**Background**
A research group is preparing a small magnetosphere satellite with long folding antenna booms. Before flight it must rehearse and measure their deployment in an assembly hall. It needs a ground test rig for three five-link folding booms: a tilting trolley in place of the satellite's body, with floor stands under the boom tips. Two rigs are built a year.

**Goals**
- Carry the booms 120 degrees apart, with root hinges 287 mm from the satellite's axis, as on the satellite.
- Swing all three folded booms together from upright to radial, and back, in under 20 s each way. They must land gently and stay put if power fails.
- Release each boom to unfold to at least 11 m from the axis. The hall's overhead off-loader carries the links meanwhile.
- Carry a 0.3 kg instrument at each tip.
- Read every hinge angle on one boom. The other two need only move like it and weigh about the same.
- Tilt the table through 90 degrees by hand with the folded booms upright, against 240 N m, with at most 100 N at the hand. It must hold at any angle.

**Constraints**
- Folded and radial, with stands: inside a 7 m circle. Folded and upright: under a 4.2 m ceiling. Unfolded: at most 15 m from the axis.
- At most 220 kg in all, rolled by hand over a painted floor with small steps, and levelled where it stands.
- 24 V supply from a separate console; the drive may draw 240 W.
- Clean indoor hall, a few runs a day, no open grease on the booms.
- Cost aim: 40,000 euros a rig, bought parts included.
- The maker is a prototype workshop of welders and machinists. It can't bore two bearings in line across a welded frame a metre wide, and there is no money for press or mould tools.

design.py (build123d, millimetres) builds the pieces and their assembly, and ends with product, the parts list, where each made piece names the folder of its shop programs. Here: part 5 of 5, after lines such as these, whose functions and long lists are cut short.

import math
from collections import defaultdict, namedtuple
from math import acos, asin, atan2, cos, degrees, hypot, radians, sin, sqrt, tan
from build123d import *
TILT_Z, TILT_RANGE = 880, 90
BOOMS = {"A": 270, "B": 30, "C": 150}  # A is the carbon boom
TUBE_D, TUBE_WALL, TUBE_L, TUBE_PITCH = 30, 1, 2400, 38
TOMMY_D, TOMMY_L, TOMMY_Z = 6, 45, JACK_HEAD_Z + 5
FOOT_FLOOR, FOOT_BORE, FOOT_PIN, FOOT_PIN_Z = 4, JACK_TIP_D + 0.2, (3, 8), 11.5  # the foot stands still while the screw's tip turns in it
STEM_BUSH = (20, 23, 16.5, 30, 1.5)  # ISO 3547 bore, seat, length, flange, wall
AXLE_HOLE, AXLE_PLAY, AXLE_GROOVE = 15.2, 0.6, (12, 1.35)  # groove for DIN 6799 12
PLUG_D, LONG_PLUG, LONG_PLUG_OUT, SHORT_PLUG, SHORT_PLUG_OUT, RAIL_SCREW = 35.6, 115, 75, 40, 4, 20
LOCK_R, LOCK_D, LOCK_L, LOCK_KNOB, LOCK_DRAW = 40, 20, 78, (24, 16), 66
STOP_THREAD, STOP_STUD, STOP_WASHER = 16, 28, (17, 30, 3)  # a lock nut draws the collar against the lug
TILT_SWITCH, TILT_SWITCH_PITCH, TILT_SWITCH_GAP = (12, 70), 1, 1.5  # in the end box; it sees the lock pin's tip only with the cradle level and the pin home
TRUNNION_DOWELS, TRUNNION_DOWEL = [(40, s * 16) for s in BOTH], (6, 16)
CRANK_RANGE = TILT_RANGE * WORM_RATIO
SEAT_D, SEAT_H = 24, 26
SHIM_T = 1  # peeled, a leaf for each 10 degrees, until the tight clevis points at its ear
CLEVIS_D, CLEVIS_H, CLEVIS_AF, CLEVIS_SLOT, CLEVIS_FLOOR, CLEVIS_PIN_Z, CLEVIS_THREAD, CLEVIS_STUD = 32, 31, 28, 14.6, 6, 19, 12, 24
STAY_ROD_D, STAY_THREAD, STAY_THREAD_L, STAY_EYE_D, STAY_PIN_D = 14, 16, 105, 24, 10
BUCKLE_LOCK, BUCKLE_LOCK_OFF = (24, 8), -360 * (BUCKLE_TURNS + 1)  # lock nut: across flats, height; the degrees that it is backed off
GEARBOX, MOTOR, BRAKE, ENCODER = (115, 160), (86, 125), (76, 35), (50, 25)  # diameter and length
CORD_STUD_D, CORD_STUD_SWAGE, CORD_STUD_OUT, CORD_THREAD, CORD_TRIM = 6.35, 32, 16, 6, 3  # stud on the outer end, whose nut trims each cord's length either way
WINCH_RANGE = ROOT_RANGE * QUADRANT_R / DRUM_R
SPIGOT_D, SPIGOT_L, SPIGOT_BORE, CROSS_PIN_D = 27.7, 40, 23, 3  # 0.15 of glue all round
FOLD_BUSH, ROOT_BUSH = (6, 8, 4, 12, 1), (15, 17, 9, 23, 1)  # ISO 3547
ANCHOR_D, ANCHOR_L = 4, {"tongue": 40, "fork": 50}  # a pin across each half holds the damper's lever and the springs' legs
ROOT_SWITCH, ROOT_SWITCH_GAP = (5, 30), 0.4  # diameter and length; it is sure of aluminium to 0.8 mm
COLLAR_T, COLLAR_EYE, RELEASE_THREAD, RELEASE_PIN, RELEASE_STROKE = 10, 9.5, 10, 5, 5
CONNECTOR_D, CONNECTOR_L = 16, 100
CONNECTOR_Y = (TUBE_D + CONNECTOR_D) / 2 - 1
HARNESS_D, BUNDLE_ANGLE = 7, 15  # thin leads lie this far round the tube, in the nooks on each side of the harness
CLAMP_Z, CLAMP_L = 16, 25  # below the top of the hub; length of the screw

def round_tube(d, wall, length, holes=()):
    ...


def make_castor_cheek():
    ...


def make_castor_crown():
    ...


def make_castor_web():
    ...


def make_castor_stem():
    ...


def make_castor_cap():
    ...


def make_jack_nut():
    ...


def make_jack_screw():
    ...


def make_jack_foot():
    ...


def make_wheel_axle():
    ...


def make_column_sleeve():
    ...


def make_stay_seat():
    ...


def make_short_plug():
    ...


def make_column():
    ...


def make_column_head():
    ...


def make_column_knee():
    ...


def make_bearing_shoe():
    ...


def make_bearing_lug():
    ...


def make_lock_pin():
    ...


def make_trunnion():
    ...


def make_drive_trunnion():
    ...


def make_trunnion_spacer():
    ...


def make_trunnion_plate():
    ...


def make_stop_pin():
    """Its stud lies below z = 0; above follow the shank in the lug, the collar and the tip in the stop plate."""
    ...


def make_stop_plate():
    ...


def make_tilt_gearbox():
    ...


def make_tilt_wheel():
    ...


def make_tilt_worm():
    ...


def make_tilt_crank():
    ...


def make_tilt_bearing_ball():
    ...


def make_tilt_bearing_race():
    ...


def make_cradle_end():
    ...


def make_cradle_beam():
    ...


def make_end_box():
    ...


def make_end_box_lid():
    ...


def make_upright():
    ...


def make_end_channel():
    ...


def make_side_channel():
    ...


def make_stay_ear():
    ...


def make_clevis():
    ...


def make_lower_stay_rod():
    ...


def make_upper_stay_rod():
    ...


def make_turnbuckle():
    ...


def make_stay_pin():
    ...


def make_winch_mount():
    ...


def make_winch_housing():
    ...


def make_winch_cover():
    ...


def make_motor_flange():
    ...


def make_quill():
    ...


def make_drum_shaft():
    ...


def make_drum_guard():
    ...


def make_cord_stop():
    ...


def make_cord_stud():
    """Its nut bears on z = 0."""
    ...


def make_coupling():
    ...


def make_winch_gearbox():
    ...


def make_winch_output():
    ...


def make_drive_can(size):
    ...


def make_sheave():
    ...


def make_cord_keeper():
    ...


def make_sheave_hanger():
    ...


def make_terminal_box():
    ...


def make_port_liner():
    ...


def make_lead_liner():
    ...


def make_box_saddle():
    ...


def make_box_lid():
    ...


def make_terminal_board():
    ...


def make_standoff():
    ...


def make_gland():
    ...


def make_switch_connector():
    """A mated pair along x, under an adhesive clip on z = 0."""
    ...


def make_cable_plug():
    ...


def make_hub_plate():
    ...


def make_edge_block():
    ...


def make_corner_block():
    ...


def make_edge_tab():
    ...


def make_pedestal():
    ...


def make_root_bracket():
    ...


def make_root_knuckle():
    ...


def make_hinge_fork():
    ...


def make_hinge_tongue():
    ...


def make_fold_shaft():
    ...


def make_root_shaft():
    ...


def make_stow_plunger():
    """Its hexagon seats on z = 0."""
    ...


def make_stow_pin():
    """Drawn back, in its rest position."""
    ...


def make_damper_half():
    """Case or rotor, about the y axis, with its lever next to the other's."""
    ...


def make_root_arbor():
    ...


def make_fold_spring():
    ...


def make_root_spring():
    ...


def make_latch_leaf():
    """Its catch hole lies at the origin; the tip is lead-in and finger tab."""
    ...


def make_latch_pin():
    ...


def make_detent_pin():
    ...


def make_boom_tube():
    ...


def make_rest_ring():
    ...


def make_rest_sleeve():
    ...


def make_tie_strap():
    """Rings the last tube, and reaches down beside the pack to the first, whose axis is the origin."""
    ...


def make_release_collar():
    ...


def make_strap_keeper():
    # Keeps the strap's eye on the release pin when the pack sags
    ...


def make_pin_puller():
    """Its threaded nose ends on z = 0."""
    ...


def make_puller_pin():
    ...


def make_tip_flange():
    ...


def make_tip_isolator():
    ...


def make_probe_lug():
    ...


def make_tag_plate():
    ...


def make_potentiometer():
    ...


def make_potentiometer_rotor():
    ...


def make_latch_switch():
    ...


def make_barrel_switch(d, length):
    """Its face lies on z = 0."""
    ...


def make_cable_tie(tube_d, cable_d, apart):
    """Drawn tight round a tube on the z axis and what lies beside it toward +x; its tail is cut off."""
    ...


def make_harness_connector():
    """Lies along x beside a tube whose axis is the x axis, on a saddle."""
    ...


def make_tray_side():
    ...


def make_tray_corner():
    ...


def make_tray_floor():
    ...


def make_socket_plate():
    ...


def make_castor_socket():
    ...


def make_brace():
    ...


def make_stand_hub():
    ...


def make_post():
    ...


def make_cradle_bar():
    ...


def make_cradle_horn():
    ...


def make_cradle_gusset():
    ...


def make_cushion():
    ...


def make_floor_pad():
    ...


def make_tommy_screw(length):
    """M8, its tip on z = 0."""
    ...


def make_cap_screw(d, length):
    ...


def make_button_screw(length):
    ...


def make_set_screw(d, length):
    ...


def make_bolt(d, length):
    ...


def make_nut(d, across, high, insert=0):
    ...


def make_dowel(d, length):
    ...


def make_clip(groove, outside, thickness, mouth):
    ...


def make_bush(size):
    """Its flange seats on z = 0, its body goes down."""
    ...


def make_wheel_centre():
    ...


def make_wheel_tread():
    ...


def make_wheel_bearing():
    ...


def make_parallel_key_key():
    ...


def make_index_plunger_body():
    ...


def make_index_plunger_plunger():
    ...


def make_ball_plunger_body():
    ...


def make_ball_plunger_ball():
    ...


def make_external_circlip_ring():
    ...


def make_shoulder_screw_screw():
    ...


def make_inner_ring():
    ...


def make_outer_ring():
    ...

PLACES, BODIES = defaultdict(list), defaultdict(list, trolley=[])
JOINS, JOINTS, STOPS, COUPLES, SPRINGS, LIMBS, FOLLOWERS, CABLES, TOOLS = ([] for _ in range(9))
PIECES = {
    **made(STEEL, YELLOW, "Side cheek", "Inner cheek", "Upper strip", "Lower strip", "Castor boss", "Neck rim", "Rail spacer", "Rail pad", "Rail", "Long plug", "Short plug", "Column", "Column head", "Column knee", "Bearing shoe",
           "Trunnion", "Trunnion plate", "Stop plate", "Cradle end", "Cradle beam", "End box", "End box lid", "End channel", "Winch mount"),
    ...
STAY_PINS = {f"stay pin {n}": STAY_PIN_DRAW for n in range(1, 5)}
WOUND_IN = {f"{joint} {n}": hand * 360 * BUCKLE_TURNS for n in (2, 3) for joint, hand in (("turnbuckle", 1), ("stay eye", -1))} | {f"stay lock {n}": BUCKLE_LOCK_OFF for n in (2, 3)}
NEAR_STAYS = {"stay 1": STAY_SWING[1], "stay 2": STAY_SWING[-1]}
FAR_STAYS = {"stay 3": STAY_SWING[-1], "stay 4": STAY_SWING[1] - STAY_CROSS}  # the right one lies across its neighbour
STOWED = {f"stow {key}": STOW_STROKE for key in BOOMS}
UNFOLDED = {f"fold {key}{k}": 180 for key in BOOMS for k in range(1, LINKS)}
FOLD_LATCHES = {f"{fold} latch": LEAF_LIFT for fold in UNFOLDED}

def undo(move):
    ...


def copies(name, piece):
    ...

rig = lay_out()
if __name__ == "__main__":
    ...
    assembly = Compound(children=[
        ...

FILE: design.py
        *copies("Short plug", make_short_plug()),  # Short plug
        *copies("Column", make_column()),  # Column
        *copies("Column sleeve", make_column_sleeve()),  # Column sleeve
        *copies("Column head", make_column_head()),  # Column head
        *copies("Column knee", make_column_knee()),  # Column knee
        *copies("Bearing shoe", make_bearing_shoe()),  # Bearing shoe
        *copies("Bearing lug", make_bearing_lug()),  # Bearing lug
        *copies("Trunnion", make_trunnion()),  # Trunnion
        *copies("Drive trunnion", make_drive_trunnion()),  # Drive trunnion
        *copies("Trunnion spacer", make_trunnion_spacer()),  # Trunnion spacer
        *copies("Trunnion plate", make_trunnion_plate()),  # Trunnion plate
        *copies("Stop plate", make_stop_plate()),  # Stop plate
        *copies("Cradle end", make_cradle_end()),  # Cradle end
        *copies("Cradle beam", make_cradle_beam()),  # Cradle beam
        *copies("End box", make_end_box()),  # End box
        *copies("End box lid", make_end_box_lid()),  # End box lid
        *copies("Upright", make_upright()),  # Upright
        *copies("End channel", make_end_channel()),  # End channel
        *copies("Side channel", make_side_channel()),  # Side channel
        *copies("Winch mount", make_winch_mount()),  # Winch mount
        *copies("Stay seat", make_stay_seat()),  # Stay seat
        *copies("Yellow castor cheek", make_castor_cheek()),  # Yellow castor cheek
        *copies("Yellow castor crown", make_castor_crown()),  # Yellow castor crown
        *copies("Yellow castor web", make_castor_web()),  # Yellow castor web
        *copies("Yellow castor stem", make_castor_stem()),  # Yellow castor stem
        *copies("Yellow castor cap", make_castor_cap()),  # Yellow castor cap
        *copies("Yellow jack nut", make_jack_nut()),  # Yellow jack nut
        *copies("Grey castor cheek", make_castor_cheek()),  # Grey castor cheek
        *copies("Grey castor crown", make_castor_crown()),  # Grey castor crown
        *copies("Grey castor web", make_castor_web()),  # Grey castor web
        *copies("Grey castor stem", make_castor_stem()),  # Grey castor stem
        *copies("Grey castor cap", make_castor_cap()),  # Grey castor cap
        *copies("Grey jack nut", make_jack_nut()),  # Grey jack nut
        *copies("Jack screw", make_jack_screw()),  # Jack screw
        *copies("Jack foot", make_jack_foot()),  # Jack foot
        *copies("Yellow jack foot", make_jack_foot()),  # Yellow jack foot
        *copies("Wheel axle", make_wheel_axle()),  # Wheel axle
        *copies("Drum shaft", make_drum_shaft()),  # Drum shaft
        *copies("Coupling", make_coupling()),  # Coupling
        *copies("Clevis", make_clevis()),  # Clevis
        *copies("Lock pin", make_lock_pin()),  # Lock pin
        *copies("Stop pin", make_stop_pin()),  # Stop pin
        *copies("Stay ear", make_stay_ear()),  # Stay ear
        *copies("Tray floor", make_tray_floor()),  # Tray floor
        *copies("Tray side", make_tray_side()),  # Tray side
        *copies("Tray corner", make_tray_corner()),  # Tray corner
        *copies("Brace", make_brace()),  # Brace
        *copies("Stand hub", make_stand_hub()),  # Stand hub
        *copies("Socket plate", make_socket_plate()),  # Socket plate
        *copies("Castor socket", make_castor_socket()),  # Castor socket
        *copies("Post", make_post()),  # Post
        *copies("Cradle bar", make_cradle_bar()),  # Cradle bar
        *copies("Cradle gusset", make_cradle_gusset()),  # Cradle gusset
        *copies("Cradle horn", make_cradle_horn()),  # Cradle horn
        *copies("Winch housing", make_winch_housing()),  # Winch housing
        *copies("Winch cover", make_winch_cover()),  # Winch cover
        *copies("Motor flange", make_motor_flange()),  # Motor flange
        *copies("Terminal box", make_terminal_box()),  # Terminal box
        *copies("Box saddle", make_box_saddle()),  # Box saddle
        *copies("Box lid", make_box_lid()),  # Box lid
        *copies("Hub plate", make_hub_plate()),  # Hub plate
        *copies("Edge tab", make_edge_tab()),  # Edge tab
        *copies("Quill", make_quill()),  # Quill
        *copies("Drum guard", make_drum_guard()),  # Drum guard
        *copies("Sheave hanger", make_sheave_hanger()),  # Sheave hanger
        *copies("Root bracket", make_root_bracket()),  # Root bracket
        *copies("Root knuckle", make_root_knuckle()),  # Root knuckle
        *copies("Hinge fork", make_hinge_fork()),  # Hinge fork
        *copies("Hinge tongue", make_hinge_tongue()),  # Hinge tongue
        *copies("Boom tube", make_boom_tube()),  # Boom tube
        *copies("Rest sleeve", make_rest_sleeve()),  # Rest sleeve
        *copies("Tie strap", make_tie_strap()),  # Tie strap
        *copies("Release collar", make_release_collar()),  # Release collar
        *copies("Strap keeper", make_strap_keeper()),  # Strap keeper
        *copies("Tip flange", make_tip_flange()),  # Tip flange
        *copies("Probe lug", make_probe_lug()),  # Probe lug
        *copies("Pedestal", make_pedestal()),  # Pedestal
        *copies("Edge block", make_edge_block()),  # Edge block
        *copies("Corner block", make_corner_block()),  # Corner block
        *copies("Gold bracket", make_root_bracket()),  # Gold bracket
        *copies("Gold knuckle", make_root_knuckle()),  # Gold knuckle
        *copies("Gold fork", make_hinge_fork()),  # Gold fork
        *copies("Gold tongue", make_hinge_tongue()),  # Gold tongue
        *copies("Fold shaft", make_fold_shaft()),  # Fold shaft
        *copies("Root shaft", make_root_shaft()),  # Root shaft
        *copies("Latch pin", make_latch_pin()),  # Latch pin
        *copies("Detent pin", make_detent_pin()),  # Detent pin
        *copies("Fold spring", make_fold_spring()),  # Fold spring
        *copies("Root spring", make_root_spring()),  # Root spring
        *copies("Latch leaf", make_latch_leaf()),  # Latch leaf
        *copies("Port liner", make_port_liner()),  # Port liner
        *copies("Lead liner", make_lead_liner()),  # Lead liner
        *copies("Root arbor", make_root_arbor()),  # Root arbor
        *copies("Sheave", make_sheave()),  # Sheave
        *copies("Cord keeper", make_cord_keeper()),  # Cord keeper
        *copies("Rest ring", make_rest_ring()),  # Rest ring
        *copies("Tip isolator", make_tip_isolator()),  # Tip isolator
        *copies("Tag plate", make_tag_plate()),  # Tag plate
        *copies("Floor pad", make_floor_pad()),  # Floor pad
        *copies("Cushion", make_cushion()),  # Cushion
        *copies("Terminal board", make_terminal_board()),  # Terminal board
        *copies("Carbon tube", make_boom_tube()),  # Carbon tube
        *copies("Wheel centre", make_wheel_centre()),  # Wheel centre
        *copies("Wheel tread", make_wheel_tread()),  # Wheel tread
        *copies("Wheel bearing", make_wheel_bearing()),  # Wheel bearing
        *copies("Lower stay rod", make_lower_stay_rod()),  # Lower stay rod
        *copies("Upper stay rod", make_upper_stay_rod()),  # Upper stay rod
        *copies("Turnbuckle", make_turnbuckle()),  # Turnbuckle
        *copies("Buckle lock nut", make_nut(STAY_THREAD, *BUCKLE_LOCK)),  # Buckle lock nut
        *copies("Clevis shim", round_tube(SEAT_D, (SEAT_D - CLEVIS_THREAD - 0.5) / 2, SHIM_T)),  # Clevis shim
        *copies("Stay pin", make_stay_pin()),  # Stay pin
        *copies("Winch gearbox", make_winch_gearbox()),  # Winch gearbox
        *copies("Winch output", make_winch_output()),  # Winch output
        *copies("Winch motor", make_drive_can(MOTOR)),  # Winch motor
        *copies("Winch brake", make_drive_can(BRAKE)),  # Winch brake
        *copies("Winch encoder", make_drive_can(ENCODER)),  # Winch encoder
        *copies("Tilt gearbox", make_tilt_gearbox()),  # Tilt gearbox
        *copies("Tilt wheel", make_tilt_wheel()),  # Tilt wheel
        *copies("Tilt worm", make_tilt_worm()),  # Tilt worm
        *copies("Tilt crank", make_tilt_crank()),  # Tilt crank
        *copies("Tilt bearing race", make_tilt_bearing_race()),  # Tilt bearing race
        *copies("Tilt bearing ball", make_tilt_bearing_ball()),  # Tilt bearing ball
        *copies("Ball plunger body", make_ball_plunger_body()),  # Ball plunger body
        *copies("Ball plunger ball", make_ball_plunger_ball()),  # Ball plunger ball
        *copies("Damper case", make_damper_half()),  # Damper case
        *copies("Damper rotor", make_damper_half()),  # Damper rotor
        *copies("Key", make_parallel_key_key()),  # Key
        *copies("Cord stop", make_cord_stop()),  # Cord stop
        *copies("Cord stud", make_cord_stud()),  # Cord stud
        *copies("Cord nut", make_nut(CORD_THREAD, 10, 5.2)),  # Cord nut
        *copies("Bearing inner ring", make_inner_ring()),  # Bearing inner ring
        *copies("Bearing outer ring", make_outer_ring()),  # Bearing outer ring
        *copies("Drum circlip", make_external_circlip_ring()),  # Drum circlip
        *copies("Axle clip", make_clip(AXLE_GROOVE[0], 23, 1.3, 10.2)),  # Axle clip
        *copies("Sheave pin", make_shoulder_screw_screw()),  # Sheave pin
        *copies("Cable gland", make_gland()),  # Cable gland
        *copies("Standoff", make_standoff()),  # Standoff
        *copies("Console plug", make_cable_plug()),  # Console plug
        *copies("Sensor plug", make_cable_plug()),  # Sensor plug
        *copies("Switch connector", make_switch_connector()),  # Switch connector
        *copies("Potentiometer", make_potentiometer()),  # Potentiometer
        *copies("Potentiometer rotor", make_potentiometer_rotor()),  # Potentiometer rotor
        *copies("Latch switch", make_latch_switch()),  # Latch switch
        *copies("Root switch", make_barrel_switch(*ROOT_SWITCH)),  # Root switch
        *copies("Tilt switch", make_barrel_switch(*TILT_SWITCH)),  # Tilt switch
        *copies("Stow plunger", make_stow_plunger()),  # Stow plunger
        *copies("Stow pin", make_stow_pin()),  # Stow pin
        *copies("Harness connector", make_harness_connector()),  # Harness connector
        *copies("Harness tie", make_cable_tie(TUBE_D, HARNESS_D, (TUBE_D + HARNESS_D) / 2)),  # Harness tie
        *copies("Connector tie", make_cable_tie(TUBE_D, CONNECTOR_D, CONNECTOR_Y)),  # Connector tie
        *copies("Rail tie", make_cable_tie(PLUG_D, HARNESS_D, (PLUG_D + HARNESS_D) / 2)),  # Rail tie
        *copies("Pin puller", make_pin_puller()),  # Pin puller
        *copies("Puller pin", make_puller_pin()),  # Puller pin
        *copies("Plunger body", make_index_plunger_body()),  # Plunger body
        *copies("Plunger pin", make_index_plunger_plunger()),  # Plunger pin
        *copies("Plunger nut", make_nut(10, 16, 5)),  # Plunger nut
        *copies("Stem bush", make_bush(STEM_BUSH)),  # Stem bush
        *copies("Root bush", make_bush(ROOT_BUSH)),  # Root bush
        *copies("Fold bush", make_bush(FOLD_BUSH)),  # Fold bush
        *copies("Clamp screw", make_tommy_screw(CLAMP_L)),  # Clamp screw
        *copies("Tommy bar", make_dowel(TOMMY_D, TOMMY_L)),  # Tommy bar
        *copies("Plate dowel", make_dowel(8, 16)),  # Plate dowel
        *copies("Trunnion dowel", make_dowel(*TRUNNION_DOWEL)),  # Trunnion dowel
        *copies("Pedestal dowel", make_dowel(4, 12)),  # Pedestal dowel
        *copies("Cross pin", make_dowel(CROSS_PIN_D, TUBE_D)),  # Cross pin
        *copies("Foot pin", make_dowel(*FOOT_PIN)),  # Foot pin
        *copies("Tongue anchor pin", make_dowel(ANCHOR_D, ANCHOR_L["tongue"])),  # Tongue anchor pin
        *copies("Fork anchor pin", make_dowel(ANCHOR_D, ANCHOR_L["fork"])),  # Fork anchor pin
        *copies("Bolt M8", make_bolt(8, 16)),  # Bolt M8
        *copies("Bolt M8x20", make_bolt(8, 20)),  # Bolt M8x20
        *copies("Column bolt", make_bolt(8, 65)),  # Column bolt
        *copies("Column nut", make_nut(8, 13, 6.8)),  # Column nut
        *copies("Rail bolt", make_bolt(12, 80)),  # Rail bolt
        *copies("Stay bolt", make_bolt(10, 40)),  # Stay bolt
        *copies("Stay nut", make_nut(10, 16, 8.4, 3)),  # Stay nut
        *copies("Clevis nut", make_nut(12, 18, 10.8)),  # Clevis nut
        *copies("Root stop bolt", make_bolt(6, 12)),  # Root stop bolt
        *copies("Guide screw", make_bolt(6, 6)),  # Guide screw
        *copies("Stop nut M6", make_nut(6, 10, 3)),  # Stop nut M6
        *copies("Stop nut M4", make_nut(4, 7, 2)),  # Stop nut M4
        *copies("Switch nut", make_nut(4, 7, 2)),  # Switch nut
        *copies("Root switch nut", make_nut(ROOT_SWITCH[0], 8, 2.5)),  # Root switch nut
        *copies("Tilt switch nut", make_nut(TILT_SWITCH[0], 18, 6)),  # Tilt switch nut
        *copies("Stop pin washer", round_tube(STOP_WASHER[1], (STOP_WASHER[1] - STOP_WASHER[0]) / 2, STOP_WASHER[2])),  # Stop pin washer
        *copies("Stop pin nut", make_nut(STOP_THREAD, 24, 14.8, 4.8)),  # Stop pin nut
        *copies("Plate screw", make_cap_screw(10, 20)),  # Plate screw
        *copies("Gearbox screw", make_cap_screw(10, 20)),  # Gearbox screw
        *copies("Screw M4x12", make_cap_screw(4, 12)),  # Screw M4x12
        *copies("Screw M5x16", make_cap_screw(5, 16)),  # Screw M5x16
        *copies("Screw M5x20", make_cap_screw(5, 20)),  # Screw M5x20
        *copies("Screw M5x30", make_cap_screw(5, 30)),  # Screw M5x30
        *copies("Screw M6x16", make_cap_screw(6, 16)),  # Screw M6x16
        *copies("Screw M6x35", make_cap_screw(6, 35)),  # Screw M6x35
        *copies("Button screw", make_button_screw(6)),  # Button screw
        *copies("Tag screw", make_button_screw(8)),  # Tag screw
        *copies("Set screw M2.5", make_set_screw(2.5, 8)),  # Set screw M2.5
        *copies("Set screw M5", make_set_screw(5, 8)),  # Set screw M5
    ])
    product = {
        "name": "Three-boom deployment rig",
        "yearly": 2,
        "pieces": PIECES,
        "bodies": BODIES,
        "joins": JOINS,
        "joints": JOINTS,
        "stops": STOPS,
        "couples": COUPLES,
        "springs": SPRINGS,
        "limbs": LIMBS,
        "followers": FOLLOWERS,
        # Winch: 1.6 N m x 236 x 0.7 at the drum, on a gearbox good for 300 N m; the driver's limit of 10 A gives 290, or 9.7 kN if one cord took it all, which cord, nut and root bear.
        # The level booms with payload ask 210 N m; with root springs and cord friction, 248. The driver trips at 1.5 A over what the encoder's angle asks, so a snag adds 1.5 kN.
        # The encoder counts the stroke's 59 motor turns without power, so there is no reference run.
        # Every start and stop is ramped at 10 degrees/s2, which asks 2.7 N m of the 9.9 that the root springs have to spare upright: the cords stay taut.
        # Within 12 degrees of either end, by the encoder or any root switch, it creeps at 3 degrees a second: a pack lands with 0.02 J, and its tip whips 16 mm.
        # A root switch that is 3 degrees out of step with the encoder (a slack cord, a stow pin left in) stops it.
        "drives": [{"joint": "winch", "by": ["Winch gearbox-1", "Winch output-1"], "rated": 264, "peak": 290, "speed": 25, "brake": True},
                   {"joint": "release A", "by": ["Pin puller-1", "Puller pin-1"], "rated": 10, "peak": 15, "speed": 50}],
        "tools": TOOLS,
        # The console, with its 24 V 20 A supply, stands apart; the leads end in its two plugs. Its key switch and mushroom stop cut the drive rail and the brake and release outputs; the sensors stay on.
        # Drive rail 24 V, 9 A rated and 10 A peak, fused 12 A: console's brushless driver - two plug contacts a phase - 9 mm lead - terminal board - 5 mm lead - winch motor.
        # Control rail 24 V, fused 2 A: brake output (0.5 A), Hall sensors (5 V from the board), encoder (SSI clock and data pairs), three root switches and the tilt switch - 14 cores of the 9 mm lead -
        # terminal board - their own leads. The tilt switch enables the driver and closes the brake's second transistor: the drum stays braked unless the cradle is level and pinned.
        # Release output (0.5 A) to the pin puller, and logger inputs from five potentiometers, four fold switches and the probe - 7 mm lead - boom harness (16 of its 19 cores) -
        # the connectors on the links - their own leads.
        "cables": CABLES,
        "order": rig.steps,
        "show": [{"move": {"winch": WINCH_RANGE}, "seconds": 1.2},
                 {"move": STOWED | STAY_PINS, "seconds": 0.1},
                 {"move": WOUND_IN, "seconds": 0.1},
                 {"move": NEAR_STAYS, "seconds": 0.2},
                 {"move": FAR_STAYS | {"lock pin": LOCK_DRAW}, "seconds": 0.2},
                 {"move": {"tilt crank": CRANK_RANGE}, "seconds": 1},
                 {"move": {"tilt crank": 0}, "seconds": 1},
                 {"move": undo(FAR_STAYS) | {"lock pin": 0}, "seconds": 0.2},
                 {"move": undo(NEAR_STAYS), "seconds": 0.2},
                 {"move": undo(WOUND_IN), "seconds": 0.1},
                 {"move": undo(STOWED | STAY_PINS), "seconds": 0.1},
                 {"move": {"winch": 0}, "seconds": 1.2},
                 {"move": {f"release {key}": RELEASE_STROKE for key in BOOMS}, "seconds": 0.1},
                 {"move": UNFOLDED | FOLD_LATCHES, "seconds": 2.4},
                 {"move": undo(FOLD_LATCHES), "seconds": 0.1}],
        "spec": {"grams": 215000, "volts": 24, "watts": 240, "work": [{"drive": "tilt crank", "by": "arm", "out": "tilt", "travel": TILT_RANGE, "newtons": 240000}]},
    }
